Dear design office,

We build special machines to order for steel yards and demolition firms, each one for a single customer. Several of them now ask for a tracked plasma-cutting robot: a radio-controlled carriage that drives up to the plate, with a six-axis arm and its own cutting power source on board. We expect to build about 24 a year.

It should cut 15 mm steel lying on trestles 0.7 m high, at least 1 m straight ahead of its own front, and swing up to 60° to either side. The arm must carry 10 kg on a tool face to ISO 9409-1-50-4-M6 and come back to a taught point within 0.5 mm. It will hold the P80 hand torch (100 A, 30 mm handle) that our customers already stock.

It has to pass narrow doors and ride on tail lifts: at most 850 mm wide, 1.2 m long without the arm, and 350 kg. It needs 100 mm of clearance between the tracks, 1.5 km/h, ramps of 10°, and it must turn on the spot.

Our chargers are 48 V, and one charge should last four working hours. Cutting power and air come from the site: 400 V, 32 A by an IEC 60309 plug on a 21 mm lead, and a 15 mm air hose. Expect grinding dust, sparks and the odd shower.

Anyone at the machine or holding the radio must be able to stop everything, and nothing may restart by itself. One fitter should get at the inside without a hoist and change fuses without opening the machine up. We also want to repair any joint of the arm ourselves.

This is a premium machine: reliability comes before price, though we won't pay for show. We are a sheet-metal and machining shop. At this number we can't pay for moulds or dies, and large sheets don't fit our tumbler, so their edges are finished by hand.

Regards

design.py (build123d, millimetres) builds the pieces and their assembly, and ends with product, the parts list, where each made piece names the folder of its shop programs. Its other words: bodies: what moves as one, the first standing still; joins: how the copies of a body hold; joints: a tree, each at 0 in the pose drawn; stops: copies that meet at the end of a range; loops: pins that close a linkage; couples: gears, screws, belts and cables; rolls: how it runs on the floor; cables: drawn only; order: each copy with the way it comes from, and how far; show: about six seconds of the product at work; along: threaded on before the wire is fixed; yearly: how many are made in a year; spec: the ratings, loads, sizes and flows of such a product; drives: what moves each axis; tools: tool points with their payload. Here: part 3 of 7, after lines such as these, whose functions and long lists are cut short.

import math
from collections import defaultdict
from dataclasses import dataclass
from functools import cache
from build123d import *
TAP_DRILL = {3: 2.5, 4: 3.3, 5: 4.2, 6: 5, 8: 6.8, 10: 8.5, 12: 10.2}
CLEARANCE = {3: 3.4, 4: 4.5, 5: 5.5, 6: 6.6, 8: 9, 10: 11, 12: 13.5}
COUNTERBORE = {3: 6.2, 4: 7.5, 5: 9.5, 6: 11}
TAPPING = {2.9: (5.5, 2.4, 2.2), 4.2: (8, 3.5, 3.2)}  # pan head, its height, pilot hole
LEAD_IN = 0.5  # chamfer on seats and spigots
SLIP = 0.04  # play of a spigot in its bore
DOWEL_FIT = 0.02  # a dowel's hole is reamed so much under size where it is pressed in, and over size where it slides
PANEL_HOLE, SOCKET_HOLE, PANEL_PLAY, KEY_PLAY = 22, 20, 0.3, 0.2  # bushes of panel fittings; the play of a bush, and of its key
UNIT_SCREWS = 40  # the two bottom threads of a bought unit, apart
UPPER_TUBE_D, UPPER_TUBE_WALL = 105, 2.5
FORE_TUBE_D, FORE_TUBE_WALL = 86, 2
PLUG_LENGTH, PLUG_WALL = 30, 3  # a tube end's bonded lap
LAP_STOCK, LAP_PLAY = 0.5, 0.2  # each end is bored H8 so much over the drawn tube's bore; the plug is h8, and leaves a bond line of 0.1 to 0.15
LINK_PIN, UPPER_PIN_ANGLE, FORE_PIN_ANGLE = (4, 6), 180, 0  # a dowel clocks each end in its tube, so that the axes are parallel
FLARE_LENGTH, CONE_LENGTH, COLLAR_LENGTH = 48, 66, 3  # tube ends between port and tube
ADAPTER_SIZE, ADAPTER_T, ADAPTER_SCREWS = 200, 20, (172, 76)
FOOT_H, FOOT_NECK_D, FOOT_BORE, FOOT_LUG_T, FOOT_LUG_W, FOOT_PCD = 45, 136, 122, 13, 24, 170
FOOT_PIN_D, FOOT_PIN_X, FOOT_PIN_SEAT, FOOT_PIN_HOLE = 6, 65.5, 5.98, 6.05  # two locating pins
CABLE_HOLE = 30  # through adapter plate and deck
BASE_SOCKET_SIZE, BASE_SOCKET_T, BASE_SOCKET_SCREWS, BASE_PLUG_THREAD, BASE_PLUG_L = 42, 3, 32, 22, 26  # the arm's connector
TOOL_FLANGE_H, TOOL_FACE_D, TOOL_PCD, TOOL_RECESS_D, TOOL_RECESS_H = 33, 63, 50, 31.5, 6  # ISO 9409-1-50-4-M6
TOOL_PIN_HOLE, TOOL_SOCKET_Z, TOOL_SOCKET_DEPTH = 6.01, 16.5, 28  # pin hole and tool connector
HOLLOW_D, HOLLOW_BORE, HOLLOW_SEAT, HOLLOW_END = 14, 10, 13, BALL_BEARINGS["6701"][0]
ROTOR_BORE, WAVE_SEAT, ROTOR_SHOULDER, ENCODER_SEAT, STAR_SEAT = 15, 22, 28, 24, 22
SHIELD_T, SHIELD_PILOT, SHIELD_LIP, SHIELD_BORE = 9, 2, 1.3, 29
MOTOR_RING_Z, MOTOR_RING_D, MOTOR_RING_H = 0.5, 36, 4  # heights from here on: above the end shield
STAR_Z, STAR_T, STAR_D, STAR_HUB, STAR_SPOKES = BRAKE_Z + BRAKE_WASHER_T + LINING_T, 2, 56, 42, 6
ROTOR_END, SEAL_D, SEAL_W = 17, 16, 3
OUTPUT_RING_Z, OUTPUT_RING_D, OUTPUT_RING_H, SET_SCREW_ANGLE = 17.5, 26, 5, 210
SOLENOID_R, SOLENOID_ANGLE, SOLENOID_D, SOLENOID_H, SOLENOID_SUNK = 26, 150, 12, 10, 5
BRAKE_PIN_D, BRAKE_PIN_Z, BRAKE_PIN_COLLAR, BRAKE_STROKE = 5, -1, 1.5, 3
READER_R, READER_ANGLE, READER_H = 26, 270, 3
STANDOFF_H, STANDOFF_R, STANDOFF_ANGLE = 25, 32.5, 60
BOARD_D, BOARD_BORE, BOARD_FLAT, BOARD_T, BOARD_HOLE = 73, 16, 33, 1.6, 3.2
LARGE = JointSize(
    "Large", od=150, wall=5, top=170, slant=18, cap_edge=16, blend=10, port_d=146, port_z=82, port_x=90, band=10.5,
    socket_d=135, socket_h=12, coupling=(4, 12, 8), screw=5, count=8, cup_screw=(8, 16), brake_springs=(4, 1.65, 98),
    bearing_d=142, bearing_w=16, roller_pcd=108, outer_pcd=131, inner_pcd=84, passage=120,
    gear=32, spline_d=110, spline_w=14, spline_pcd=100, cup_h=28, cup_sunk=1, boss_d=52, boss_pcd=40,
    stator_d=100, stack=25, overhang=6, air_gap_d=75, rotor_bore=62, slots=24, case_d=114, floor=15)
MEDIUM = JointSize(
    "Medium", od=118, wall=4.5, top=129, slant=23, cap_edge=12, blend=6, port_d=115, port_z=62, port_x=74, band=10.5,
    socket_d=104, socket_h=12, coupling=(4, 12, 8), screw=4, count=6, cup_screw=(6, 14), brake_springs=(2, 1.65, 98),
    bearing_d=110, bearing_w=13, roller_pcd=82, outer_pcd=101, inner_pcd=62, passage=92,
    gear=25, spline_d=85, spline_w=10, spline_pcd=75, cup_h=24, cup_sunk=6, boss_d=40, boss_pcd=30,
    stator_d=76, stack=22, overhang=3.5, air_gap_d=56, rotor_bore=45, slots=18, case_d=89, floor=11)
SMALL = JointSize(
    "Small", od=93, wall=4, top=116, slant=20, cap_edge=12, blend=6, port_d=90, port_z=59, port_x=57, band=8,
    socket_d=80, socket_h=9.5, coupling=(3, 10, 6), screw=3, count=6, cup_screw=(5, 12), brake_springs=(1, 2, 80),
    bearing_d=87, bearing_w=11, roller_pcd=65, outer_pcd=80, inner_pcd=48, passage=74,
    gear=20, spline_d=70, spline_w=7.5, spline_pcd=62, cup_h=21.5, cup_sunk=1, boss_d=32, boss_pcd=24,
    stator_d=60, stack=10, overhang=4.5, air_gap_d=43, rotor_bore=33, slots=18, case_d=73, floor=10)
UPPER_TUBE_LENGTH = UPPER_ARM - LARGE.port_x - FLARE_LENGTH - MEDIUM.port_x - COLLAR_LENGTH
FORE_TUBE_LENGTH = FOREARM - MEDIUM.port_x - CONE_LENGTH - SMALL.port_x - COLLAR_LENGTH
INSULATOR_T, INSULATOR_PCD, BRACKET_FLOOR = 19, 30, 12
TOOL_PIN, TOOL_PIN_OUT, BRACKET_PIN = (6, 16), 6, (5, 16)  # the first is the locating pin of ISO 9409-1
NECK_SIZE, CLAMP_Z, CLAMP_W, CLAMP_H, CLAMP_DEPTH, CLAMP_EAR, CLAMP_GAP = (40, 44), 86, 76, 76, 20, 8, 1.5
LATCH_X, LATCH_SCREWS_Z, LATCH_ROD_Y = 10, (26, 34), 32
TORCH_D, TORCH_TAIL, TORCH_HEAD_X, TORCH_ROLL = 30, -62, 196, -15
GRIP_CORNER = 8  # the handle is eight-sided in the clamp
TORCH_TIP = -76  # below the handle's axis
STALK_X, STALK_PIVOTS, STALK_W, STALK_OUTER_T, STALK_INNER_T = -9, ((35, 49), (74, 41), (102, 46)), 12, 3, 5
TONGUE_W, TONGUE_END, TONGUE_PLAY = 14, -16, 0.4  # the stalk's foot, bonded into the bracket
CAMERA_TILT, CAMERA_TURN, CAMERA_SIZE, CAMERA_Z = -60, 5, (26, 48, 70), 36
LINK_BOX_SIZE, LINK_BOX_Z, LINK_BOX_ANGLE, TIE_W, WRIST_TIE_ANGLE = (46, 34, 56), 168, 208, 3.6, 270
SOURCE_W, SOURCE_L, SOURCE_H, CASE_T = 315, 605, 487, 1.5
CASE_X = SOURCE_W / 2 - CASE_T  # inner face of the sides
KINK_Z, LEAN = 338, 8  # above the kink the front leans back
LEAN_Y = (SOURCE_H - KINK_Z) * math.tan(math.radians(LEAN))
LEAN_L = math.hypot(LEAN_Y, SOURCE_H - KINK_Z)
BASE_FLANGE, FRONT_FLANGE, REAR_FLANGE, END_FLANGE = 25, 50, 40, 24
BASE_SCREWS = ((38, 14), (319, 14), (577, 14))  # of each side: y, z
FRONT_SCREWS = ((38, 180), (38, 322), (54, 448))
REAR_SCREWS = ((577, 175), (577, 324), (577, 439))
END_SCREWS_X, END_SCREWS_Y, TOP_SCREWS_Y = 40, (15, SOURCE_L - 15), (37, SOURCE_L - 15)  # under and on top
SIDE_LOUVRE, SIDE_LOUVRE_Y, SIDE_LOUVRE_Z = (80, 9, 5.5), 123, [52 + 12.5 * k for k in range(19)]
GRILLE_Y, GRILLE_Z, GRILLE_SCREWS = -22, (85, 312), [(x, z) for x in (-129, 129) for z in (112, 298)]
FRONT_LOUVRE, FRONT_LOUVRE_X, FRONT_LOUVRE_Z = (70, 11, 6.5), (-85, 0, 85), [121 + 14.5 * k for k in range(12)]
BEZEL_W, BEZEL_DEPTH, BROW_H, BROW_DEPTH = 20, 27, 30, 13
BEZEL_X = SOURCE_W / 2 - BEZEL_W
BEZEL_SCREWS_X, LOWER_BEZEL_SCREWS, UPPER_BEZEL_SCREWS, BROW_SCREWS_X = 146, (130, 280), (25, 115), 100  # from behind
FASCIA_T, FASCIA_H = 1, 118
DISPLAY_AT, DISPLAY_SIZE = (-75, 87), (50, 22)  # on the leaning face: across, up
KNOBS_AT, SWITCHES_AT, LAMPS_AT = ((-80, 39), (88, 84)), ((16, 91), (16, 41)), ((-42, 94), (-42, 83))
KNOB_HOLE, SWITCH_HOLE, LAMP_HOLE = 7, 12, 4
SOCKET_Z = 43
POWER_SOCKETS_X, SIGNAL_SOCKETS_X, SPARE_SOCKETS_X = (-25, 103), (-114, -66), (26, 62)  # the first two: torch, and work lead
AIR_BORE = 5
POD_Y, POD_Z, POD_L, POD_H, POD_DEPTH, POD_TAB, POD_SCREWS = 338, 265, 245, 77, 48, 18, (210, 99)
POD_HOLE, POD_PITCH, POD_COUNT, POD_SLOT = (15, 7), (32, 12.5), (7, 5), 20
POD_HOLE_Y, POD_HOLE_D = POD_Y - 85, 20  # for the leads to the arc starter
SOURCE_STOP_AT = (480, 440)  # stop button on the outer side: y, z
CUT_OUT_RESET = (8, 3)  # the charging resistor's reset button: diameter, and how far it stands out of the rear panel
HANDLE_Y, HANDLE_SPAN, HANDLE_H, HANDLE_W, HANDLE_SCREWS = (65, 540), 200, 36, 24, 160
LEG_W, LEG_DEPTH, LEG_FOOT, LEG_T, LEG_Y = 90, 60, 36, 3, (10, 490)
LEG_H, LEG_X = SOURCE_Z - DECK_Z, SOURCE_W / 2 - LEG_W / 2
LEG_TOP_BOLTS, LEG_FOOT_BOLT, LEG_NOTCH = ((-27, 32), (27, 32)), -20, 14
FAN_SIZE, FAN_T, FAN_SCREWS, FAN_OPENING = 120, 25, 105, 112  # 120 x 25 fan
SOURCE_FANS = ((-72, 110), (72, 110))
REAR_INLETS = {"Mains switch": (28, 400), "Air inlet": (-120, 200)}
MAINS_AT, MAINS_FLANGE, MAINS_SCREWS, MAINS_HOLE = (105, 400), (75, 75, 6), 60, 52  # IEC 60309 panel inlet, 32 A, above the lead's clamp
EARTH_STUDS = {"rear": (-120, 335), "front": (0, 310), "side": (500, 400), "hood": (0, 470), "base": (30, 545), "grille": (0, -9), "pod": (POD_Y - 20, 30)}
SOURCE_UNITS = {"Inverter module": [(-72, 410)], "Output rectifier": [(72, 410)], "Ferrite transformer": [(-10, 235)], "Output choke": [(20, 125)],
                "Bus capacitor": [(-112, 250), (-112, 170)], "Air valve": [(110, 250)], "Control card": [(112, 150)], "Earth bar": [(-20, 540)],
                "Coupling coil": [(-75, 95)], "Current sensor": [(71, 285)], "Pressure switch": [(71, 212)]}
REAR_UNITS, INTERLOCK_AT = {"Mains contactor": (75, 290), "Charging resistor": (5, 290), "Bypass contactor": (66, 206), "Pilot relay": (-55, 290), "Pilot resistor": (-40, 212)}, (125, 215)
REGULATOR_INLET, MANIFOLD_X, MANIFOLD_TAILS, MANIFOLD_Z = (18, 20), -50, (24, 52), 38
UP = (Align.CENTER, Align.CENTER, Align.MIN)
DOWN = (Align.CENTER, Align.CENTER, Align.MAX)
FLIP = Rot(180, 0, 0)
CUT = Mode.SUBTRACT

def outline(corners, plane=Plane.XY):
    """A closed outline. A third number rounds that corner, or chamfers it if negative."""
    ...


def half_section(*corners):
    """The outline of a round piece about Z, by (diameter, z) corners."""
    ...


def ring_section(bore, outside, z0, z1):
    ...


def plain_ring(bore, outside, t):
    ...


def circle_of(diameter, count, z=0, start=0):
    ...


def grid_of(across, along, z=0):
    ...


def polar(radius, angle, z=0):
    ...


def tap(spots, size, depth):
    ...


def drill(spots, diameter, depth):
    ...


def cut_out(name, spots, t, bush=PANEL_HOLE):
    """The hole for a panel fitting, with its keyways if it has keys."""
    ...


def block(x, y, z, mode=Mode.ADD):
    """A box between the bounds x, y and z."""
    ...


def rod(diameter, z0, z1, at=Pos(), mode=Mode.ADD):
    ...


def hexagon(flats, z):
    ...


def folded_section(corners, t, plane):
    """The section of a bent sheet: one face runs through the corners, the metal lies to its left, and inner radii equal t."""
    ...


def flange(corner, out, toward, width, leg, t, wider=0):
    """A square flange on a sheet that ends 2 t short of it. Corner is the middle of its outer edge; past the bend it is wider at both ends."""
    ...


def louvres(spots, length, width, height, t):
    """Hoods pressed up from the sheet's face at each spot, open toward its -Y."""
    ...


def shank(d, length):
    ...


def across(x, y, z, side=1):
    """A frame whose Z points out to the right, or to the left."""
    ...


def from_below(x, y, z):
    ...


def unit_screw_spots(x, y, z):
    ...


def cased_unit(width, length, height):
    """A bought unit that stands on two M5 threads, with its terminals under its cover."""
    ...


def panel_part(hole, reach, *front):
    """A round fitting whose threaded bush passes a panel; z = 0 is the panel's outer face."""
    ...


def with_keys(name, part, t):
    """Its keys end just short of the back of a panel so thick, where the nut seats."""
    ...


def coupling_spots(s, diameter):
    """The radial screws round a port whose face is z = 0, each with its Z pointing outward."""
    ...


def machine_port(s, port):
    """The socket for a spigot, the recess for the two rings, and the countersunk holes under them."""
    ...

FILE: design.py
@cache
def make_shaft_seal():
    """Keeps the gear's grease from brake, encoders and board; its lip faces the gear."""
    with BuildPart() as seal:
        lip = [(HOLLOW_END + 0.8, SEAL_W), (HOLLOW_END - 0.2, 0.8), (HOLLOW_END + 1, 0.4), (HOLLOW_END + 1.8, 2), (SEAL_D - 1.6, 2), (SEAL_D - 1.6, 0)]
        revolve(half_section((SEAL_D + 0.1, 0), (SEAL_D + 0.1, SEAL_W), *lip), Axis.Z)
    return seal.part


@cache
def make_brake_solenoid():
    """It stands in a close counterbore, which takes the pin's side load."""
    top = SOLENOID_H - SOLENOID_SUNK
    with BuildPart() as solenoid:
        revolve(half_section((0, -SHIELD_T), (3, -SHIELD_T), (3, -SOLENOID_SUNK), (SOLENOID_D, -SOLENOID_SUNK), (SOLENOID_D, top, -LEAD_IN), (0, top)), Axis.Z)
        rod(BRAKE_PIN_D + 0.1, BRAKE_PIN_Z, top, mode=CUT)
        rod(BRAKE_PIN_D + 2.1, BRAKE_PIN_Z, BRAKE_PIN_Z + BRAKE_PIN_COLLAR + BRAKE_STROKE, mode=CUT)
    return solenoid.part


@cache
def make_brake_pin():
    """Drawn down under the star wheel by the coil. Without power its spring lifts it between the spokes; with the cap off it can be pushed down by hand."""
    with BuildPart() as pin:
        collar = [(0, BRAKE_PIN_Z), (BRAKE_PIN_D + 2, BRAKE_PIN_Z), (BRAKE_PIN_D + 2, BRAKE_PIN_Z + BRAKE_PIN_COLLAR), (BRAKE_PIN_D, BRAKE_PIN_Z + BRAKE_PIN_COLLAR)]
        revolve(half_section(*collar, (BRAKE_PIN_D, STAR_Z - 0.5, -LEAD_IN), (0, STAR_Z - 0.5)), Axis.Z)
    return pin.part


@cache
def make_motor_encoder_ring():
    with BuildPart() as ring:
        revolve(ring_section(ENCODER_SEAT, MOTOR_RING_D, 0, MOTOR_RING_H), Axis.Z)
    return ring.part


@cache
def make_motor_encoder_reader():
    with BuildPart() as reader:
        block((MOTOR_RING_D / 2 + 0.5 - READER_R, 5), (-7, 7), (0, READER_H))
        Hole(CLEARANCE[3] / 2)
    return reader.part


RING_THREAD = across(OUTPUT_RING_D / 2, 0, OUTPUT_RING_H / 2)


@cache
def make_output_encoder_ring():
    with BuildPart() as ring:
        revolve(ring_section(HOLLOW_END, OUTPUT_RING_D, 0, OUTPUT_RING_H), Axis.Z)
        drill([RING_THREAD], 3, OUTPUT_RING_D / 2)
    return ring.part


@cache
def make_set_screw():
    with BuildPart() as screw:
        revolve(half_section((0, 0), (3, 0, -0.3), *shank(3, 6)), Axis.Z)
        extrude(hexagon(1.5, 0), -2, mode=CUT)
    return screw.part


@cache
def make_output_encoder_reader():
    with BuildPart() as reader:
        Box(5, 6, STANDOFF_H - OUTPUT_RING_Z - OUTPUT_RING_H - 0.6, align=DOWN)
    return reader.part


@cache
def make_joint_board():
    with BuildPart() as board:
        with BuildSketch():
            Circle(BOARD_D / 2)
            with Locations((BOARD_FLAT + 10, 0)):
                Rectangle(20, BOARD_D, mode=CUT)
            Circle(BOARD_BORE / 2, mode=CUT)
            with PolarLocations(STANDOFF_R, 3, STANDOFF_ANGLE):
                Circle(BOARD_HOLE / 2, mode=CUT)
        extrude(amount=BOARD_T)
    return board.part


# ---------------------------------------------------------------- links, foot and tool flange
def link_pin_spot(diameter, angle, z):
    return polar(diameter / 2, angle, z) * Rot(0, 90, 0)


def lap_bore(tube_d, tube_wall):
    return tube_d - 2 * tube_wall + LAP_STOCK


def plug_pin_spot(tube_d, tube_wall, angle, length):
    return link_pin_spot(lap_bore(tube_d, tube_wall) - LAP_PLAY, angle, length + PLUG_LENGTH / 2)


def tube_pin_spots(tube_d, angle, length):
    return [link_pin_spot(tube_d, angle, z) for z in (PLUG_LENGTH / 2, length - PLUG_LENGTH / 2)]


UPPER_LAP, FORE_LAP = (UPPER_TUBE_D, UPPER_TUBE_WALL, UPPER_PIN_ANGLE), (FORE_TUBE_D, FORE_TUBE_WALL, FORE_PIN_ANGLE)
UPPER_PINS, FORE_PINS = tube_pin_spots(UPPER_TUBE_D, UPPER_PIN_ANGLE, UPPER_TUBE_LENGTH), tube_pin_spots(FORE_TUBE_D, FORE_PIN_ANGLE, FORE_TUBE_LENGTH)


def tube_end(s, tube_d, tube_wall, pin_angle, length, shape):
    """A spigot for a port, a shaped collar, and a plug that is bonded and pinned in the tube."""
    spigot, plug = s.spigot_d, lap_bore(tube_d, tube_wall) - LAP_PLAY
    rim, bore, end = s.socket_d - 16, plug - 2 * PLUG_WALL, length + PLUG_LENGTH
    if rim > bore:
        inside = [(bore, end), (bore, length / 2 + 2), (rim, 0), (rim, -s.socket_h)]
    else:
        inside = [(bore, end), (bore, length + 2), (rim, length + 2), (rim, -s.socket_h)]
    with BuildPart() as piece:
        revolve(half_section((spigot, -s.socket_h, -LEAD_IN), (spigot, 0.2), *shape, (tube_d, length), (plug, length), (plug, end, -1), *inside), Axis.Z)
        drill(coupling_spots(s, s.socket_d), s.coupling[0], 10)
        drill([plug_pin_spot(tube_d, tube_wall, pin_angle, length)], LINK_PIN[0] - DOWEL_FIT, PLUG_WALL + 1)
    return piece.part


@cache
def make_shoulder_flare():
    collar = LARGE.port_d - 1
    return tube_end(LARGE, *UPPER_LAP, FLARE_LENGTH, [(collar, 0.2), (collar, 7, 3), (UPPER_TUBE_D + 7, 15, 14)])


@cache
def make_elbow_collar():
    collar = MEDIUM.port_d - 1
    return tube_end(MEDIUM, *UPPER_LAP, COLLAR_LENGTH, [(collar, 0.2), (collar, COLLAR_LENGTH - 1)])


@cache
def make_forearm_cone():
    collar = MEDIUM.port_d - 1
    return tube_end(MEDIUM, *FORE_LAP, CONE_LENGTH, [(collar, 0.2), (collar, 12, 3), (FORE_TUBE_D + 13, 18, 8)])


@cache
def make_wrist_collar():
    collar = SMALL.port_d - 1
    return tube_end(SMALL, *FORE_LAP, COLLAR_LENGTH, [(collar, 0.2), (collar, COLLAR_LENGTH - 1)])


def link_tube(diameter, wall, length, pins):
    """Each end is faced and bored in one chucking, so the collar that seats on it stands square."""
    lap, depth = lap_bore(diameter, wall), PLUG_LENGTH + 1
    near = [(diameter - 2 * wall, depth), (lap, depth), (lap, 0, -0.3), (diameter, 0)]
    with BuildPart() as tube:
        revolve(half_section(*near, *[(d, length - z, *edge) for d, z, *edge in near[::-1]]), Axis.Z)
        drill(pins, LINK_PIN[0] + DOWEL_FIT, wall + 1)
    return tube.part


@cache
def make_upper_arm_tube():
    return link_tube(UPPER_TUBE_D, UPPER_TUBE_WALL, UPPER_TUBE_LENGTH, UPPER_PINS)


@cache
def make_forearm_tube():
    return link_tube(FORE_TUBE_D, FORE_TUBE_WALL, FORE_TUBE_LENGTH, FORE_PINS)


def foot_pin_spots(z):
    return circle_of(2 * FOOT_PIN_X, 2, z)

def foot_outline():
    with BuildSketch() as sketch:
        Circle(FOOT_NECK_D / 2 + 2)
        for angle in (45, 135):
            SlotCenterToCenter(FOOT_PCD, FOOT_LUG_W, angle)
        fillet(sketch.vertices().filter_by(lambda v: math.hypot(v.X, v.Y) < FOOT_NECK_D / 2 + 3 and min(abs(v.X), abs(v.Y)) > 1), 9)
    return sketch.sketch


@cache
def make_arm_foot():
    s, neck = LARGE, -LARGE.socket_h - 3
    with BuildPart() as foot:
        extrude(Pos(0, 0, -FOOT_H) * foot_outline(), FOOT_LUG_T)
        revolve(half_section((0, -FOOT_H), (FOOT_NECK_D, -FOOT_H), (FOOT_NECK_D, neck), (s.port_d, neck), (s.port_d, 0), (0, 0)), Axis.Z)
        rod(FOOT_BORE, -FOOT_H, 0, mode=CUT)
        machine_port(s, Pos())
        drill(circle_of(FOOT_PCD, 4, FOOT_LUG_T - FOOT_H, 45), CLEARANCE[8], FOOT_LUG_T)
        drill([spot * FLIP for spot in foot_pin_spots(-FOOT_H)], FOOT_PIN_HOLE, 8)
    return foot.part


def base_socket_spots(z):
    return grid_of(BASE_SOCKET_SCREWS, BASE_SOCKET_SCREWS, z)


@cache
def make_adapter_plate():
    with BuildPart() as plate:
        with BuildSketch():
            RectangleRounded(ADAPTER_SIZE, ADAPTER_SIZE, 2)
            Circle(CABLE_HOLE / 2, mode=CUT)
        extrude(amount=ADAPTER_T)
        drill(grid_of(*ADAPTER_SCREWS, ADAPTER_T), CLEARANCE[10], ADAPTER_T)
        drill(circle_of(FOOT_PCD, 4, ADAPTER_T, 45), 8, ADAPTER_T)
        drill(foot_pin_spots(ADAPTER_T), FOOT_PIN_SEAT, ADAPTER_T)
        tap(base_socket_spots(ADAPTER_T), 3, 8)
    return plate.part


@cache
def make_base_socket():
    """The arm's leads end on it; its barrel reaches down through the adapter plate."""
    with BuildPart() as socket:
        with BuildSketch():
            RectangleRounded(BASE_SOCKET_SIZE, BASE_SOCKET_SIZE, 4)
        extrude(amount=BASE_SOCKET_T)
        revolve(ring_section(BASE_PLUG_THREAD, CABLE_HOLE - 1, -ADAPTER_T, 0), Axis.Z)
        drill(base_socket_spots(BASE_SOCKET_T), CLEARANCE[3], BASE_SOCKET_T)
    return socket.part


@cache
def make_base_plug():
    with BuildPart() as plug:
        revolve(half_section((0, 12), (BASE_PLUG_THREAD, 12, -1), (BASE_PLUG_THREAD, 0), (CABLE_HOLE - 3, 0), (CABLE_HOLE - 3, -BASE_PLUG_L, 3), (0, -BASE_PLUG_L)), Axis.Z)
    return plug.part


TOOL_SOCKET_AT = polar(SMALL.port_d / 2, 180, -TOOL_SOCKET_Z) * Rot(0, 90, 0)


@cache
def make_tool_flange():
    s, face = SMALL, -TOOL_FLANGE_H
    with BuildPart() as plate:
        outside = [(s.port_d, 0), (s.port_d, -22, 3), (TOOL_FACE_D, face + 6), (TOOL_FACE_D, face, -LEAD_IN)]
        inside = [(TOOL_RECESS_D, face, -LEAD_IN), (TOOL_RECESS_D, face + TOOL_RECESS_H), (16, face + TOOL_RECESS_H), (16, -23), (36, -23), (36, -12), (62, -12), (62, 0)]
        revolve(half_section(*outside, *inside), Axis.Z)
        machine_port(s, Pos())
        tap([spot * FLIP for spot in circle_of(TOOL_PCD, 4, face, 45)], 6, 11)
        drill([polar(TOOL_PCD / 2, 90, face) * FLIP], TOOL_PIN_HOLE, 7)
        drill([TOOL_SOCKET_AT], TAP_DRILL[8], TOOL_SOCKET_DEPTH)
        drill([TOOL_SOCKET_AT], 8, 10)
    return plate.part


@cache
def make_tool_socket():
    with BuildPart() as socket:
        revolve(half_section((0, -8), (8, -8), (8, 0), (10, 0), (10, 2.5), (8, 2.5), (8, 8), (5.5, 8), (5.5, 3), (0, 3)), Axis.Z)
    return socket.part


# ---------------------------------------------------------------- torch, clamp and camera
TORCH_AT = Pos(0, 0, CLAMP_Z) * Rot(TORCH_ROLL, 0, 0)  # X along the handle
TORCH_HEAD_AT = TORCH_AT * Pos(TORCH_HEAD_X, 0) * Rot(-90, 0, 0)  # Z up the head


@cache
def make_insulating_disc():
    spigot = TOOL_RECESS_D - SLIP
    with BuildPart() as disc:
        revolve(half_section((0, -4), (spigot, -4, -LEAD_IN), (spigot, 0), (TOOL_FACE_D, 0), (TOOL_FACE_D, INSULATOR_T, -LEAD_IN), (0, INSULATOR_T)), Axis.Z)
        with Locations(*circle_of(TOOL_PCD, 4, INSULATOR_T, 45)):
            CounterBoreHole(CLEARANCE[6] / 2, COUNTERBORE[6] / 2, 8, depth=INSULATOR_T)
        tap(insulator_screw_spots(INSULATOR_T), 5, 14)
        drill([tool_pin_spot(INSULATOR_T)], TOOL_PIN[0] - DOWEL_FIT, INSULATOR_T)
        drill(bracket_pin_spots(INSULATOR_T), BRACKET_PIN[0] - DOWEL_FIT, BRACKET_PIN[1] / 2 + 1)
    return disc.part


def insulator_screw_spots(z):
    return circle_of(INSULATOR_PCD, 2, z, 90)


def bracket_pin_spots(z):
    return circle_of(INSULATOR_PCD, 2, z)


def tool_pin_spot(z):
    return polar(TOOL_PCD / 2, -90, z)


def latch_spots():
    """On the neck, above and below: Y toward the clamp's cap, Z outward."""
    return [Location(Plane((LATCH_X, side * NECK_SIZE[1] / 2, 0), x_dir=(-side, 0, 0), z_dir=(0, side, 0))) for side in (1, -1)]


def handle_section(x, half, cut):
    return outline([(-half, -half, -cut), (half, -half, -cut), (half, half, -cut), (-half, half, -cut)], Plane.YZ.offset(x))


def bore_clamp():
    extrude(Pos(0, 0, CLAMP_Z) * handle_section(0, TORCH_D / 2, GRIP_CORNER), CLAMP_W, both=True, mode=CUT)
    for side in (-1, 1):
        block((LATCH_X - 2.5, LATCH_X + 2.5), (side * (LATCH_ROD_Y - 2.5), side * CLAMP_H), (CLAMP_Z - CLAMP_DEPTH, CLAMP_Z + CLAMP_DEPTH), CUT)


@cache
def make_torch_bracket():
    width, height = NECK_SIZE
    face, back = CLAMP_Z - CLAMP_GAP / 2, CLAMP_Z - CLAMP_DEPTH - 2
    with BuildPart() as bracket:
        with BuildSketch(Plane.XY.offset(INSULATOR_T)):
            RectangleRounded(width, height, 2)
        extrude(amount=back - INSULATOR_T)
        jaw = [(-height / 2, back, 2), (height / 2, back, 2), (height / 2, face - CLAMP_EAR, 2), (CLAMP_H / 2, face - CLAMP_EAR, 2), (CLAMP_H / 2, face)]
        extrude(outline(jaw + [(-y, *rest) for y, *rest in jaw[:1:-1]], Plane.YZ), CLAMP_W / 2, both=True)
        bore_clamp()
        thick, wide, z = (STALK_INNER_T + TONGUE_PLAY) / 2, (TONGUE_W + TONGUE_PLAY) / 2, STALK_PIVOTS[0][1]
        block((STALK_X - thick, STALK_X + thick), (TONGUE_END, height), (z - wide, z + wide), CUT)
        with Locations(*insulator_screw_spots(CLAMP_Z)):
            CounterBoreHole(CLEARANCE[5] / 2, COUNTERBORE[5] / 2, CLAMP_Z - INSULATOR_T - BRACKET_FLOOR, depth=CLAMP_Z)
        drill([spot * FLIP for spot in bracket_pin_spots(INSULATOR_T)], BRACKET_PIN[0] + DOWEL_FIT, BRACKET_FLOOR)
        drill([spot * Pos(0, z) for spot in latch_spots() for z in LATCH_SCREWS_Z], TAPPING[2.9][2] + 0.2, 10)
    return bracket.part


@cache
def make_clamp_cap():
    face, top = CLAMP_Z + CLAMP_GAP / 2, CLAMP_Z + CLAMP_DEPTH
    with BuildPart() as jaw:
        half = [(CLAMP_H / 2, face), (CLAMP_H / 2, face + CLAMP_EAR, 2), (NECK_SIZE[1] / 2, face + CLAMP_EAR, 2), (NECK_SIZE[1] / 2, top, 6)]
        extrude(outline(half + [(-y, *rest) for y, *rest in half[::-1]], Plane.YZ), CLAMP_W / 2, both=True)
        bore_clamp()
    return jaw.part


@cache
def make_draw_latch():
    high, end = LATCH_ROD_Y - NECK_SIZE[1] / 2, CLAMP_Z + CLAMP_GAP / 2 + CLAMP_EAR
    with BuildPart() as latch:
        block((-7, 7), (LATCH_SCREWS_Z[0] - 4, 62), (0, 1.5))
        extrude(outline([(40, 1.5), (62, 1.5), (62, high + 4, 3), (46, high + 2, 3), (40, high - 3)], Plane.YZ), 6, both=True)
        rod(4, 60, end + 2, Pos(0, 0, high) * Rot(-90, 0, 0))
        rod(9, 66, 74, Pos(0, 0, high) * Rot(-90, 0, 0))  # adjusting nut
        block((-8, 8), (end, end + 3), (high - 3, high + 3))
        drill([Pos(0, z, 1.5) for z in LATCH_SCREWS_Z], 3.2, 1.5)
    return latch.part


@cache
def make_torch_handle():
    grip, end = CLAMP_W / 2 + 1, TORCH_HEAD_X - 20
    with BuildPart() as handle:
        loft([handle_section(grip, 17, 7), handle_section(end - 30, 16, 7), handle_section(end, 11, 4)], ruled=True)
        extrude(Rot(-TORCH_ROLL, 0, 0) * handle_section(0, TORCH_D / 2, GRIP_CORNER), grip, both=True)
        rod(TORCH_D + 5, TORCH_TAIL, -grip, Rot(0, 90, 0))
        rod(12, TORCH_TAIL, end, Rot(0, 90, 0), CUT)
        extrude(outline([(58, -8, 3), (104, -8, 3), (104, 8, 3), (58, 8, 3)], Plane.XZ.offset(-15)), 3.5, dir=(0, 1, 0))  # plate over the trigger's opening
        for side in (Pos(), FLIP):
            with BuildSketch(Plane(side * Pos(102, 0, 15.2))):
                SlotOverall(56, 7)
            extrude(amount=3, mode=CUT)
            rod(5, 15, 16.2, side * Pos(125, 0))  # screw
    return handle.part


@cache
def make_torch_head():
    with BuildPart() as head:
        collar = [(30, -12), (35, -12), (35, -27), (22, -27), (22, -36), (16, -36), (16, -27)]
        revolve(half_section((0, 12), (17, 12, 2), (28, -6), *collar, (6, -27), (6, -18), (0, -18)), Axis.Z)
        for spot in circle_of(23.4, 12, 3, 15):
            rod(2, -8, 7, spot * Rot(0, -17, 0), CUT)  # flutes
        revolve(ring_section(34, 36, -16, -15), Axis.Z, mode=CUT)
        rod(20, 4, 20, Rot(0, -90, 0))
        for angle in (-20, 100):
            rod(7, 16, 23, Pos(0, 0, -21) * Rot(0, 0, angle) * Rot(0, 90, 0))  # guide screws
    return head.part


@cache
def make_electrode():
    with BuildPart() as electrode:
        revolve(half_section((0, -19), (6, -19), (6, -27), (9, -27), (9, -64, 3), (0, -64)), Axis.Z)
    return electrode.part


@cache
def make_swirl_ring():
    with BuildPart() as ring:
        revolve(ring_section(9.1, 15.9, -44, -27), Axis.Z)
    return ring.part


@cache
def make_torch_nozzle():
    with BuildPart() as nozzle:
        outside = [(18, -44), (18, -48), (14, -48), (14, -68), (5, TORCH_TIP), (1.5, TORCH_TIP)]
        revolve(half_section((11, -44), *outside, (1.5, -69), (11, -64)), Axis.Z)
    return nozzle.part


@cache
def make_shield_cup():
    with BuildPart() as cup:
        revolve(half_section((22, -27), (29, -27), (28, -50), (23, -62, 2), (14.2, -62), (14.2, -48), (22, -48)), Axis.Z)
        drill(circle_of(30.4, 16, -33), 3.2, 20)  # flutes
    return cup.part


@cache
def make_stalk_tongue():
    """About the stalk's lowest pivot."""
    foot, half = TONGUE_END - STALK_PIVOTS[0][0], TONGUE_W / 2
    with BuildPart() as tongue:
        extrude(outline([(foot, -half, 1), (6, -half, 6), (6, half, 6), (foot, half, 1)]), STALK_INNER_T)
        drill([Pos(0, 0, STALK_INNER_T)], CLEARANCE[3], STALK_INNER_T)
    return tongue.part


def stalk_link(k, t):
    length = math.dist(*STALK_PIVOTS[k:k + 2])
    with BuildPart() as link:
        with BuildSketch():
            with Locations((length / 2, 0)):
                SlotCenterToCenter(length, STALK_W)
                if t == STALK_OUTER_T:
                    SlotOverall(length - 14, 5, mode=CUT)
        extrude(amount=t)
        drill([Pos(0, 0, t), Pos(length, 0, t)], CLEARANCE[3], t)
    return link.part


@cache
def make_lower_stalk_link():
    return stalk_link(0, STALK_OUTER_T)


@cache
def make_upper_stalk_link():
    return stalk_link(1, STALK_INNER_T)


@cache
def make_camera():
    """About its pivot on the stalk, with a fork, a ball mount and a cage."""
    thick, width, length = CAMERA_SIZE
    body = Rot(0, 0, CAMERA_TURN) * Pos(0, 0, CAMERA_Z)
    with BuildPart() as camera:
        extrude(outline([(-5, -5, 4), (5, -5, 4), (5, 12), (-5, 12)], Plane.YZ), STALK_INNER_T / 2 + STALK_OUTER_T, both=True)
        block((-STALK_INNER_T / 2, STALK_INNER_T / 2), (-6, 6), (-6, 8), CUT)
        revolve(half_section((0, 9), (24, 9, 3), (24, 22), (20, 22), (20, 25), (22, 25), (22, CAMERA_Z), (0, CAMERA_Z)), Axis.Z)
        extrude(outline([(-width / 2, 0, 6), (width / 2, 0, 6), (width / 2, length, 6), (-width / 2, length, 6)], Plane(body * Location(Plane.YZ))), thick / 2, both=True)
        with Locations(body):
            block((thick / 2 - 1, thick), (-17, 17), (7, 38), CUT)  # screen
            block((-8, 8), (width / 2, width / 2 + 4), (8, 42))  # door
            block((-10, 10), (-12, 12), (length, length + 8))  # shoe
            rod(17, length + 8, length + 18, Pos(0, 8))
            rod(12, length + 18, length + 34, Pos(0, 8))
            rod(18, 0, thick / 2 + 3, Pos(0, -4, 52) * Rot(0, 90, 0))  # lens, toward the torch
            rod(6, 0, thick / 2 + 1.5, Pos(0, 12, 52) * Rot(0, 90, 0))  # buttons
            for z in (14, 25, 36):
                block((2, 7), (width / 2, width / 2 + 5), (z - 4, z + 4))
            for y in (-5, 5):
                block((0, thick / 2 + 0.8), (y - 3, y + 3), (2.5, 5))
        rod(CLEARANCE[3], -10, 10, Rot(0, 90, 0), CUT)
    return camera.part


@cache
def make_link_box():
    """The camera's radio link, saddled on the forearm, whose axis is Z."""
    width, high, length = LINK_BOX_SIZE
    r = FORE_TUBE_D / 2
    with BuildPart() as box:
        extrude(outline([(r - 5, -width / 2), (r + high, -width / 2, 4), (r + high, width / 2, 4), (r - 5, width / 2)]), length / 2, both=True)
        with BuildSketch(Plane.YZ.offset(r + high - 7)):  # the lid's seam
            Rectangle(width + 2, length + 2)
            Rectangle(width - 1.2, length - 1.2, mode=CUT)
        extrude(amount=0.8, mode=CUT)
        rod(12, r + high - 3, r + high, Rot(0, 90, 0), CUT)
        rod(6, r + high - 3, r + high + 3, Rot(0, 90, 0))
        rod(FORE_TUBE_D, -length, length, mode=CUT)
        add(make_cable_tie(), mode=CUT)
    return box.part


def tie_loop(lift):
    """Round the tube, and through a tunnel in the link box."""
    r, x, y = FORE_TUBE_D / 2 + lift, FORE_TUBE_D / 2 + 3 + lift, LINK_BOX_SIZE[0] / 2 + lift
    angle = math.atan2(y, x) + math.acos(r / math.hypot(x, y))
    leaves = (r * math.cos(angle), r * math.sin(angle))
    with BuildSketch() as loop:
        with BuildLine():
            Polyline(leaves, (x, y), (x, -y), (leaves[0], -leaves[1]))
            ThreePointArc(leaves, (-r, 0), (leaves[0], -leaves[1]))
        make_face()
    return loop.sketch


@cache
def make_cable_tie():
    with BuildPart() as tie:
        extrude(Pos(0, 0, 4 - LINK_BOX_SIZE[2] / 2) * (tie_loop(1.2) - tie_loop(0)), TIE_W, dir=(0, 0, 1))
    return tie.part


@cache
def make_wrist_tie():
    r = SMALL.port_d / 2
    with BuildPart() as tie:
        add(plain_ring(2 * r, 2 * r + 2.4, TIE_W))
        block((r + 0.5, r + 5), (-3, 3), (0, TIE_W))  # head
        block((r + 2.6, r + 3.8), (3, 14), (0, TIE_W))  # tail
    return tie.part


# ---------------------------------------------------------------- power source
FRONT_FACE = Rot(90, 0, 0)  # X across, Y up, Z toward the front
LEANING_FACE = Pos(0, 0, KINK_Z) * Rot(90 - LEAN, 0, 0)
REAR_FACE = Pos(0, SOURCE_L) * Rot(90, 180, 0)
POD_AT = Pos(SOURCE_W / 2, POD_Y, POD_Z) * Location(Plane.YZ)
PILOT, TAPPING_HOLE = TAPPING[4.2][2], 4.8


def side_spots(screws, x, sides=(-1, 1)):
    return [across(x, y, z, side) for side in sides for y, z in screws]


def end_spots(ys, z):
    return [Pos(side * END_SCREWS_X, y, z) for side in (-1, 1) for y in ys]


def bezel_screw_spots(side, upper, depth=-CASE_T):
    """Screws from inside the case."""
    face, heights = (LEANING_FACE, UPPER_BEZEL_SCREWS) if upper else (FRONT_FACE, LOWER_BEZEL_SCREWS)
    return [face * Pos(side * BEZEL_SCREWS_X, height, depth) * FLIP for height in heights]


def brow_screw_spots(depth=-CASE_T):
    return [LEANING_FACE * Pos(side * BROW_SCREWS_X, FASCIA_H + BROW_H / 2 - 2, depth) * FLIP for side in (-1, 1)]


def pod_screw_spots(x):
    return [across(x, POD_Y + i * POD_SCREWS[0] / 2, POD_Z + j * POD_SCREWS[1] / 2) for i in (-1, 0, 1) for j in (-1, 1)]


def starter_screw_spots():
    return [across(CASE_X, POD_Y + k * UNIT_SCREWS / 2, POD_Z) * FLIP for k in (-1, 1)]


def handle_screw_spots():
    return [from_below(side * HANDLE_SCREWS / 2, y, SOURCE_H - CASE_T) for side in (-1, 1) for y in HANDLE_Y]


def earth_spot(sheet):
    """The earth stud of each of the case's sheets, on its outer face."""
    at = EARTH_STUDS[sheet]
    return {"rear": REAR_FACE * Pos(*at) * Rot(0, 0, -90), "front": FRONT_FACE * Pos(*at), "side": across(SOURCE_W / 2, *at, -1) * Rot(0, 0, 180),
            "hood": Pos(*at, SOURCE_H) * Rot(0, 0, 90), "base": from_below(*at, 0) * Rot(0, 0, 90), "grille": from_below(*at, GRILLE_Z[0]),
            "pod": Pos(SOURCE_W / 2 + at[1], at[0], POD_Z + POD_H / 2) * Rot(0, 0, -90)}[sheet]


def rear_unit_spot(name):
    return REAR_FACE * Pos(*REAR_UNITS[name], -CASE_T) * FLIP


def rear_unit_screw_spots():
    return [rear_unit_spot(name) * spot for name in REAR_UNITS for spot in unit_screw_spots(0, 0, -CASE_T)]


def mains_screw_spots(z):
    return [REAR_FACE * Pos(*MAINS_AT) * spot for spot in grid_of(MAINS_SCREWS, MAINS_SCREWS, z)]


def cut_controls(face, depth, past_barbs=0):
    for spots, hole in ((KNOBS_AT, KNOB_HOLE + 0.3), (SWITCHES_AT, SWITCH_HOLE + 0.3), (LAMPS_AT, LAMP_HOLE + 0.3)):
        drill([face * Pos(*at) for at in spots], hole, depth)
    with Locations(face * Pos(*DISPLAY_AT)):
        Box(DISPLAY_SIZE[0] + past_barbs, DISPLAY_SIZE[1], depth, align=DOWN, mode=CUT)


def cut_fan_opening(face, t, hole):
    """A guard of slots, and the fan's four screw holes."""
    with BuildSketch(Plane(face)) as slots:
        for k in range(-4, 5):
            with Locations((0, 12 * k)):
                SlotOverall(round(2 * math.sqrt((FAN_OPENING / 2) ** 2 - (12 * k) ** 2)), 8)
    extrude(slots.sketch, -t, mode=CUT)
    drill([face * spot for spot in grid_of(FAN_SCREWS, FAN_SCREWS)], hole, t)


@cache
def make_source_base():
    t = CASE_T
    with BuildPart() as base:
        section = [(-CASE_X, BASE_FLANGE), (-CASE_X, 0), (CASE_X, 0), (CASE_X, BASE_FLANGE)]
        extrude(folded_section(section, t, Plane.XZ.offset(-2 * t)), SOURCE_L - 4 * t, dir=(0, 1, 0))
        drill(side_spots(BASE_SCREWS, CASE_X), PILOT, t)
        drill(end_spots(END_SCREWS_Y, t), TAPPING_HOLE, t)
        drill([Pos(side * LEG_X, y, t) * Pos(*at) for side in (-1, 1) for y in LEG_Y for at in LEG_TOP_BOLTS], CLEARANCE[8], t)
        drill([spot for spots in SOURCE_UNITS.values() for x, y in spots for spot in unit_screw_spots(x, y, 0)] + [earth_spot("base")], CLEARANCE[5], t)
    return base.part


@cache
def make_source_front():
    t, top = CASE_T, SOURCE_H - CASE_T
    lean = (top - KINK_Z) * math.tan(math.radians(LEAN))
    low, high = BASE_FLANGE + 2, KINK_Z - 6
    with BuildPart() as frame:
        section = [(lean + END_FLANGE + 2, top), (lean, top), (0, KINK_Z), (0, t), (END_FLANGE, t)]
        extrude(folded_section(section, t, Plane.YZ), CASE_X - 2 * t, both=True)
        for side in (-1, 1):
            flange((side * CASE_X, 0, (low + high) / 2), (side, 0, 0), (0, 1, 0), high - low, FRONT_FLANGE, t)
            inward = Plane(LEANING_FACE).z_dir * -1
            flange((LEANING_FACE * Pos(side * CASE_X, LEAN_L / 2 - 2)).position, (side, 0, 0), inward, LEAN_L - 24, FRONT_FLANGE, t)
            drill(bezel_screw_spots(side, False) + bezel_screw_spots(side, True), TAPPING_HOLE, t)
        with BuildSketch(Plane.XZ):
            with Locations((0, sum(GRILLE_Z) / 2)):
                RectangleRounded(2 * BEZEL_X - 36, GRILLE_Z[1] - GRILLE_Z[0] - 30, 10)  # air passage behind the grille
        extrude(amount=-t, mode=CUT)
        for name, places_across in (("Power socket", POWER_SOCKETS_X), ("Signal socket", SIGNAL_SOCKETS_X)):
            cut_out(name, [FRONT_FACE * Pos(x, SOCKET_Z) for x in places_across], t, SOCKET_HOLE)
        drill([FRONT_FACE * Pos(x, SOCKET_Z) for x in SPARE_SOCKETS_X], SWITCH_HOLE + 0.3, t)
        cut_controls(LEANING_FACE, t)
        drill(brow_screw_spots(), TAPPING_HOLE, t)
        drill([earth_spot("front")], CLEARANCE[5], t)
        drill(side_spots(FRONT_SCREWS, CASE_X) + end_spots(END_SCREWS_Y[:1], 2 * t) + end_spots(TOP_SCREWS_Y[:1], top), PILOT, t)
    return frame.part


@cache
def make_source_rear():
    t, top, low = CASE_T, SOURCE_H - CASE_T, BASE_FLANGE + 2
    with BuildPart() as panel:
        section = [(SOURCE_L - END_FLANGE, t), (SOURCE_L, t), (SOURCE_L, top), (SOURCE_L - END_FLANGE, top)]
        extrude(folded_section(section, t, Plane.YZ), CASE_X - 2 * t, both=True)
        for side in (-1, 1):
            flange((side * CASE_X, SOURCE_L, (low + top - 6) / 2), (side, 0, 0), (0, -1, 0), top - 6 - low, REAR_FLANGE, t)
        for at in SOURCE_FANS:
            cut_fan_opening(REAR_FACE * Pos(*at), t, TAPPING_HOLE)
        for name, at in REAR_INLETS.items():
            cut_out(name, [REAR_FACE * Pos(*at)], t)
        drill([REAR_FACE * Pos(*MAINS_AT)], MAINS_HOLE, t)
        cut_out("Signal socket", [REAR_FACE * Pos(*INTERLOCK_AT)], t, SOCKET_HOLE)
        drill([REAR_FACE * Pos(*REAR_UNITS["Charging resistor"])], CUT_OUT_RESET[0] + PANEL_PLAY, t)
        drill([earth_spot("rear"), *mains_screw_spots(0), *rear_unit_screw_spots()], CLEARANCE[5], t)
        drill(side_spots(REAR_SCREWS, CASE_X) + end_spots(END_SCREWS_Y[1:], 2 * t) + end_spots(TOP_SCREWS_Y[1:], top), PILOT, t)
    return panel.part


def side_outline(top):
    return [(2, 0), (SOURCE_L, 0), (SOURCE_L, top), (2 + LEAN_Y, top), (2 + LEAN_Y, SOURCE_H - 6), (2, KINK_Z)]


def side_louvre_spots(side):
    return [Location(Plane((side * SOURCE_W / 2, SIDE_LOUVRE_Y, z), x_dir=(0, side, 0), z_dir=(side, 0, 0))) for z in SIDE_LOUVRE_Z]


@cache
def source_hood_blank():
    t, half = CASE_T, SOURCE_W / 2
    with BuildPart() as hood:
        extrude(folded_section([(half, 0), (half, SOURCE_H), (-half, SOURCE_H)], t, Plane.XZ), SOURCE_L, dir=(0, 1, 0))
        extrude(outline(side_outline(SOURCE_H), Plane.YZ), SOURCE_W, both=True, mode=Mode.INTERSECT)
        drill(side_spots(BASE_SCREWS + FRONT_SCREWS + REAR_SCREWS, half, [1]) + end_spots(TOP_SCREWS_Y, SOURCE_H) + handle_screw_spots(), TAPPING_HOLE, t)
        drill(pod_screw_spots(half), PILOT, t)
        drill([earth_spot("hood"), *starter_screw_spots()], CLEARANCE[5], t)
        drill([across(half, POD_HOLE_Y, POD_Z)], POD_HOLE_D, t)
        cut_out("Stop button", [across(half, *SOURCE_STOP_AT)], t)
    return hood.part


@cache
def make_source_hood():
    with BuildPart() as hood:
        add(source_hood_blank())
        louvres(side_louvre_spots(1), *SIDE_LOUVRE, CASE_T)
    return hood.part


@cache
def source_side_blank():
    with BuildPart() as panel:
        extrude(outline(side_outline(SOURCE_H - CASE_T), Plane.YZ.offset(-CASE_X)), CASE_T, dir=(-1, 0, 0))
        drill(side_spots(BASE_SCREWS + FRONT_SCREWS + REAR_SCREWS, SOURCE_W / 2, [-1]), TAPPING_HOLE, CASE_T)
        drill([earth_spot("side")], CLEARANCE[5], CASE_T)
    return panel.part


@cache
def make_source_side():
    """The left side."""
    with BuildPart() as panel:
        add(source_side_blank())
        louvres(side_louvre_spots(-1), *SIDE_LOUVRE, CASE_T)
    return panel.part


def front_louvre_spots():
    return [FRONT_FACE * Pos(x, z, -GRILLE_Y) for x in FRONT_LOUVRE_X for z in FRONT_LOUVRE_Z]


def grille_screw_spots(depth=0):
    return [FRONT_FACE * Pos(x, z, -GRILLE_Y - depth) for x, z in GRILLE_SCREWS]


@cache
def grille_blank():
    with BuildPart() as grille:
        section = [(-2, GRILLE_Z[1] - GRILLE_Y + 2), (GRILLE_Y, GRILLE_Z[1]), (GRILLE_Y, GRILLE_Z[0]), (-1, GRILLE_Z[0])]
        extrude(folded_section(section, CASE_T, Plane.YZ), BEZEL_X - 0.5, both=True)
        drill(grille_screw_spots(), 3.4, CASE_T)
        drill([earth_spot("grille")], CLEARANCE[5], CASE_T)
    return grille.part


@cache
def make_front_grille():
    with BuildPart() as grille:
        add(grille_blank())
        louvres(front_louvre_spots(), *FRONT_LOUVRE, CASE_T)
    return grille.part


@cache
def make_fascia():
    with BuildPart() as plate:
        block((0.5 - BEZEL_X, BEZEL_X - 0.5), (1, FASCIA_H - 0.5), (0, FASCIA_T))
        cut_controls(Pos(0, 0, FASCIA_T), FASCIA_T, 1.6)
    return plate.part


def bezel_post(side, upper):
    """A corner post of the front, hollow from behind between its two screws."""
    x0, x1, mitre = BEZEL_X, SOURCE_W / 2, BEZEL_DEPTH * math.tan(math.radians(LEAN / 2))
    top = SOURCE_H + 2
    lean = LEAN_Y + 2 * math.tan(math.radians(LEAN))
    face, heights = (LEANING_FACE, UPPER_BEZEL_SCREWS) if upper else (FRONT_FACE, LOWER_BEZEL_SCREWS)
    with BuildPart() as post:
        plan = [(side * x0, 0), (side * x1, 0), (side * x1, BEZEL_DEPTH, -6), (side * x0, BEZEL_DEPTH, -2)]
        extrude(outline(plan, Plane(face * Rot(90, 0, 0))), SOURCE_H, both=True)
        joint = [(0, KINK_Z), (-BEZEL_DEPTH * 1.5, KINK_Z + mitre * 1.5)]
        rest = [(-BEZEL_DEPTH * 1.5, top - 34), (lean - 16, top), (lean, top)] if upper else [(-BEZEL_DEPTH * 1.5, 0), (0, 0)]
        extrude(outline(joint + rest, Plane.YZ), SOURCE_W, both=True, mode=Mode.INTERSECT)
        with Locations(face):
            block((side * (x0 + 3), side * (x1 - 3)), (heights[0] + 8, heights[1] - 8), (0, BEZEL_DEPTH - 6), CUT)
        if not upper:
            block((side * x0, side * (x0 + 9)), (-BEZEL_DEPTH, 0), (0, GRILLE_Z[0] - 1), CUT)
            for x, z in GRILLE_SCREWS[2:]:
                block((side * (x - 5), side * x0), (GRILLE_Y + CASE_T, GRILLE_Y + 13), (z - 5, z + 5))  # lugs for the grille
            drill(grille_screw_spots(CASE_T), TAPPING[2.9][2] + 0.2, 10)
        drill(bezel_screw_spots(side, upper, 0), PILOT + 0.3, 14)
    return post.part


@cache
def make_lower_right_post():
    return bezel_post(1, False)


@cache
def make_lower_left_post():
    with BuildPart() as post:
        add(mirror(make_lower_right_post(), Plane.YZ, mode=Mode.PRIVATE))
    return post.part


@cache
def make_upper_right_post():
    return bezel_post(1, True)


@cache
def make_upper_left_post():
    with BuildPart() as post:
        add(mirror(make_upper_right_post(), Plane.YZ, mode=Mode.PRIVATE))
    return post.part


@cache
def make_brow():
    top = FASCIA_H + BROW_H + 1
    with BuildPart() as brow:
        extrude(outline([(FASCIA_H, 0), (top, 0), (top, BROW_DEPTH, -4), (FASCIA_H + 6, BROW_DEPTH)], Plane.YZ), BEZEL_X - 0.3, both=True)
        block((10 - BROW_SCREWS_X, BROW_SCREWS_X - 10), (FASCIA_H + 7, top - 5), (0, BROW_DEPTH - 3), CUT)
        drill([LEANING_FACE.inverse() * spot for spot in brow_screw_spots(0)], PILOT + 0.3, BROW_DEPTH - 3)
    return brow.part


@cache
def make_carrying_handle():
    half, inner = HANDLE_SPAN / 2, HANDLE_SCREWS / 2 - 14
    with BuildPart() as handle:
        arch = [(-half, 0), (-inner, 0), (4 - inner, HANDLE_H - 12, 4), (inner - 4, HANDLE_H - 12, 4), (inner, 0), (half, 0), (half - 16, HANDLE_H, 18), (16 - half, HANDLE_H, 18)]
        extrude(outline(arch, Plane.XZ), HANDLE_W / 2, both=True)
        fillet(handle.edges().filter_by(Plane.XZ).filter_by(lambda edge: edge.center().Z > 1), 3)
        for x in (-33, -11, 11, 33):
            rod(40, -HANDLE_W, HANDLE_W, Pos(x, 0, HANDLE_H - 30) * Rot(90, 0, 0), CUT)  # finger grooves
        drill([from_below(side * HANDLE_SCREWS / 2, 0, 0) for side in (-1, 1)], PILOT + 0.3, 20)
    return handle.part


@cache
def make_side_pod():
    """X along the source, Y up, Z out from its side."""
    t, half = CASE_T, POD_H / 2
    with BuildPart() as pod:
        section = [(half + POD_TAB, t), (half, t), (half, POD_DEPTH), (-half, POD_DEPTH), (-half, t), (-half - POD_TAB, t)]
        extrude(folded_section(section, t, Plane.YZ), POD_L / 2 - 2 * t, both=True)
        for side in (-1, 1):
            flange((side * POD_L / 2, 0, POD_DEPTH), (side, 0, 0), (0, 0, -1), POD_H - 4 * t, POD_DEPTH - 1, t, 2 * t)
        with Locations((0, 0, POD_DEPTH)):
            with GridLocations(*POD_PITCH, *POD_COUNT):
                Box(*POD_HOLE, t, align=DOWN, mode=CUT)
        with Locations((0, 0, POD_DEPTH / 2 - 2)):
            with GridLocations(POD_L, POD_PITCH[1], 2, POD_COUNT[1]):
                Box(2 * t, POD_HOLE[1], POD_SLOT, mode=CUT)
        drill([POD_AT.inverse() * spot for spot in pod_screw_spots(SOURCE_W / 2 + t)], TAPPING_HOLE, t)
        drill([POD_AT.inverse() * earth_spot("pod")], CLEARANCE[5], t)
    return pod.part


@cache
def make_source_leg():
    t = LEG_T
    with BuildPart() as leg:
        extrude(folded_section([(LEG_DEPTH, LEG_H), (0, LEG_H), (0, t), (-LEG_FOOT, t)], t, Plane.YZ), LEG_W / 2 - 2 * t, both=True)
        for side in (-1, 1):
            flange((side * LEG_W / 2, 0, LEG_H / 2), (side, 0, 0), (0, 1, 0), LEG_H - 4 * t, LEG_DEPTH, t, 2 * t)
            block((side * (LEG_W / 2 - t), side * LEG_W / 2), (LEG_NOTCH, LEG_DEPTH - 8), (LEG_H - LEG_NOTCH, LEG_H), CUT)  # room for a spanner
        drill([*[Pos(*at, LEG_H) for at in LEG_TOP_BOLTS], Pos(0, LEG_FOOT_BOLT, t)], CLEARANCE[8], t)
    return leg.part

@cache
def make_display():
    width, height = DISPLAY_SIZE
    with BuildPart() as display:
        Box(width, height, 16, align=DOWN)
        Box(width + 4, height + 4, 2, align=UP)
        for side in (-1, 1):  # two barbed arms hold it behind the panel
            edge, behind = side * width / 2, -FASCIA_T - CASE_T
            block((edge - side * 2.2, edge - side), (-height, height), (-14, 0), CUT)
            block((edge - side, edge), (-height, height), (-0.5, 0), CUT)
            extrude(outline([(edge, behind), (edge + side * 0.6, behind), (edge, behind - 4)], Plane.XZ), 5, both=True)
        with Locations((0, 0, 2)):
            with GridLocations(15, 0, 3, 1):
                Box(11, 18, 0.6, mode=CUT)
    return display.part


@cache
def make_panel_lamp():
    return panel_part(LAMP_HOLE, 10, (5, 0), (5, 2.5, 1.5), (0, 2.5))


@cache
def make_panel_switch():
    return panel_part(SWITCH_HOLE, 20, (20, 0), (20, 3, 1), (14, 3), (13, 9, 2), (0, 9))


@cache
def make_toggle_switch():
    with BuildPart() as switch:
        add(make_panel_switch())
        rod(3.5, 0, 16, Pos(0, 0, 6) * Rot(15, 0, 0))
    return switch.part


@cache
def make_potentiometer():
    """From behind the panel; z = 0 is the panel's inner face."""
    with BuildPart() as pot:
        revolve(half_section((0, -9), (16, -9), (16, 0), (KNOB_HOLE, 0), (KNOB_HOLE, 7), (6, 7), (6, 17), (0, 17)), Axis.Z)
    return pot.part


@cache
def make_knob():
    with BuildPart() as knob:
        revolve(half_section((15, 0), (26, 0), (26, 1.5), (22, 3), (20, 17, 2), (0, 17), (0, 14), (5.92, 14), (5.92, 4.5), (15, 4.5)), Axis.Z)
        drill(circle_of(22.8, 12, 17), 3, 13.5)
    return knob.part


@cache
def make_power_socket():
    return with_keys("Power socket", panel_part(SOCKET_HOLE, 28, (36, 0), (36, 9, 2), (13, 9), (13, -14), (0, -14)), CASE_T)


def with_air_bore(part):
    with BuildPart() as fitting:
        add(part)
        Hole(AIR_BORE / 2)
    return fitting.part


@cache
def make_torch_socket():
    return with_air_bore(make_power_socket())


@cache
def make_torch_plug():
    return with_air_bore(make_power_plug())


@cache
def make_socket_cover():
    with BuildPart() as cover:
        revolve(ring_section(35, 40, 0, 5), Axis.Z)
        with BuildSketch(Plane(Pos(0, 19, 3) * Rot(135, 0, 0))):
            with Locations((0, -1)):
                Rectangle(12, 4)
        extrude(amount=1, both=True)
        with BuildSketch(Plane(Pos(0, 20, 3) * Rot(48, 0, 0))):
            with Locations((0, 15)):
                RectangleRounded(30, 30, 7)
        extrude(amount=3)
    return cover.part


@cache
def make_signal_socket():
    return with_keys("Signal socket", panel_part(SOCKET_HOLE, 16, (30, 0), (30, 3, 1), (20, 3), (20, 10), (13, 10), (13, -4), (0, -4)), CASE_T)


@cache
def make_power_plug():
    with BuildPart() as plug:
        revolve(half_section((0, -13), (13, -13), (13, 9), (22, 9), (22, 40), (14, 72), (0, 72)), Axis.Z)
    return plug.part


@cache
def make_signal_plug():
    with BuildPart() as plug:
        revolve(half_section((0, -3), (13, -3), (13, 10), (17, 10), (17, 26), (8, 50), (0, 50)), Axis.Z)
    return plug.part


@cache
def make_work_clamp():
    with BuildPart() as clamp:
        jaws = [(0, 10), (25, 0, 20), (150, 0, 4), (150, 12, 4), (72, 14), (72, 24), (150, 42, 4), (147, 54, 4), (62, 36), (25, 38, 20), (0, 28), (0, 20), (22, 27, 6), (42, 19), (22, 11, 6), (0, 18)]
        extrude(Pos(0, 0, 2) * outline(jaws), 20)
        rod(9, 0, 24, Pos(56, 19))  # pivot
        rod(16, 84, 152, Pos(0, 6, 8) * Rot(0, 90, 0))  # barrel for the lead
    return clamp.part


def regulator_stem(mode=Mode.ADD):
    for d, start in ((16, 36), (20, 46)):
        rod(d, start, 50, Pos(0, 0, 46) * Rot(0, 90, 0), mode)


REGULATOR_OUTLET = across(36, 0, MANIFOLD_Z, -1)
REGULATOR_TAIL = Pos(REGULATOR_INLET[0], 36, REGULATOR_INLET[1]) * Rot(-90, 0, 0)


@cache
def make_regulator_body():
    """The site's air comes in by a tail at its back, and leaves at 5 bar into the manifold."""
    x, z = REGULATOR_INLET
    with BuildPart() as body:
        extrude(outline([(-26, 0), (26, 0), (26, 70, -14), (-26, 70, -14)], Plane.YZ), 36, both=True)
        regulator_stem()
        rod(14, -10, 0, REGULATOR_TAIL)
        drill([REGULATOR_OUTLET], 12, 12)
        drill([REGULATOR_OUTLET], AIR_BORE, 36 + x)
        drill([REGULATOR_TAIL], AIR_BORE, 36)
        rod(2 * AIR_BORE, z - AIR_BORE, MANIFOLD_Z + AIR_BORE, Pos(x, 0), CUT)
        drill(unit_screw_spots(0, 0, 0), 5, 10)
    return body.part


@cache
def make_regulator_knob():
    with BuildPart() as knob:
        extrude(Pos(36, 0, 46) * Rot(0, 90, 0) * hexagon(30, 0), 22)
        regulator_stem(CUT)
    return knob.part


@cache
def make_regulator_manifold():
    with BuildPart() as manifold:
        block((-64, -36), (-22, 22), (10, 66))
        rod(12, -10, 0, REGULATOR_OUTLET)
        gauge, outlet = (Pos(MANIFOLD_X, 0, z) * Rot(90, 0, 0) for z in MANIFOLD_TAILS)
        for tail in (gauge, outlet):
            rod(14, 22, 32, tail)  # the lower one is a blanked port for a gauge
        rod(AIR_BORE, -10, -MANIFOLD_X - 36, REGULATOR_OUTLET, CUT)
        rod(AIR_BORE, 0, 32, outlet, CUT)
        rod(2 * AIR_BORE, MANIFOLD_TAILS[0], MANIFOLD_TAILS[1] + AIR_BORE, Pos(MANIFOLD_X, 0), CUT)
    return manifold.part


@cache
def make_air_coupling():
    """The site's hose plugs onto its nipple, in line with its clamp."""
    nipple, tail = Pos(0, 0, REGULATOR_INLET[1]) * Rot(-90, 0, 0), across(0, 0, REGULATOR_INLET[1])
    with BuildPart() as coupling:
        add(cased_unit(26, 54, 30))
        for at, length in ((nipple, 45), (tail, 19)):
            rod(11, 10, length, at)
            rod(AIR_BORE, -AIR_BORE, length, at, CUT)
    return coupling.part


# ---------------------------------------------------------------- inside and behind the power source
@cache
def make_fan():
    with BuildPart() as fan:
        with BuildSketch():
            RectangleRounded(FAN_SIZE, FAN_SIZE, 7)
            Circle(FAN_OPENING / 2 + 1, mode=CUT)
            Circle(22)
            with PolarLocations(39, 7):
                Rectangle(40, 9, rotation=18)
        extrude(amount=FAN_T)
        drill(grid_of(FAN_SCREWS, FAN_SCREWS, FAN_T), 4.3, FAN_T)
    return fan.part


def heat_sink_unit(bricks):
    with BuildPart() as unit:
        Box(120, 190, 150, align=UP)
        with Locations((0, 0, 16)):
            with GridLocations(12, 0, 9, 1):
                Box(9, 190, 118, align=UP, mode=CUT)
        with Locations(*[(0, y, 150) for y in bricks]):
            Box(94, 36, 30, align=UP)
        drill(unit_screw_spots(0, 0, 0), 5, 10)
    return unit.part


@cache
def make_inverter_module():
    """Mains bridge and two transistor half bridges."""
    return heat_sink_unit((-60, 0, 60))


@cache
def make_output_rectifier():
    return heat_sink_unit((-35, 35))


def wound_core(width, height):
    with BuildPart() as core:
        Box(width, 56, height, align=UP)
        with BuildSketch(Plane.XY.offset(height * 0.2)):
            RectangleRounded(width * 0.66, 96, 20)
        extrude(amount=height * 0.6)
        drill(unit_screw_spots(0, 0, 0), 5, 10)
    return core.part


@cache
def make_ferrite_transformer():
    return wound_core(116, 120)


@cache
def make_output_choke():
    return wound_core(96, 110)


@cache
def make_bus_capacitor():
    with BuildPart() as can:
        rod(64, 0, 120)
        for side in (-1, 1):
            rod(10, 120, 126, Pos(0, side * 14))
        drill(unit_screw_spots(0, 0, 0), 5, 10)
    return can.part


@cache
def make_air_valve():
    with BuildPart() as valve:
        add(cased_unit(32, 64, 34))
        rod(28, 34, 70)  # coil
    return valve.part


@cache
def make_pressure_switch():
    return cased_unit(30, 54, 50)


@cache
def make_current_sensor():
    return cased_unit(36, 54, 50)
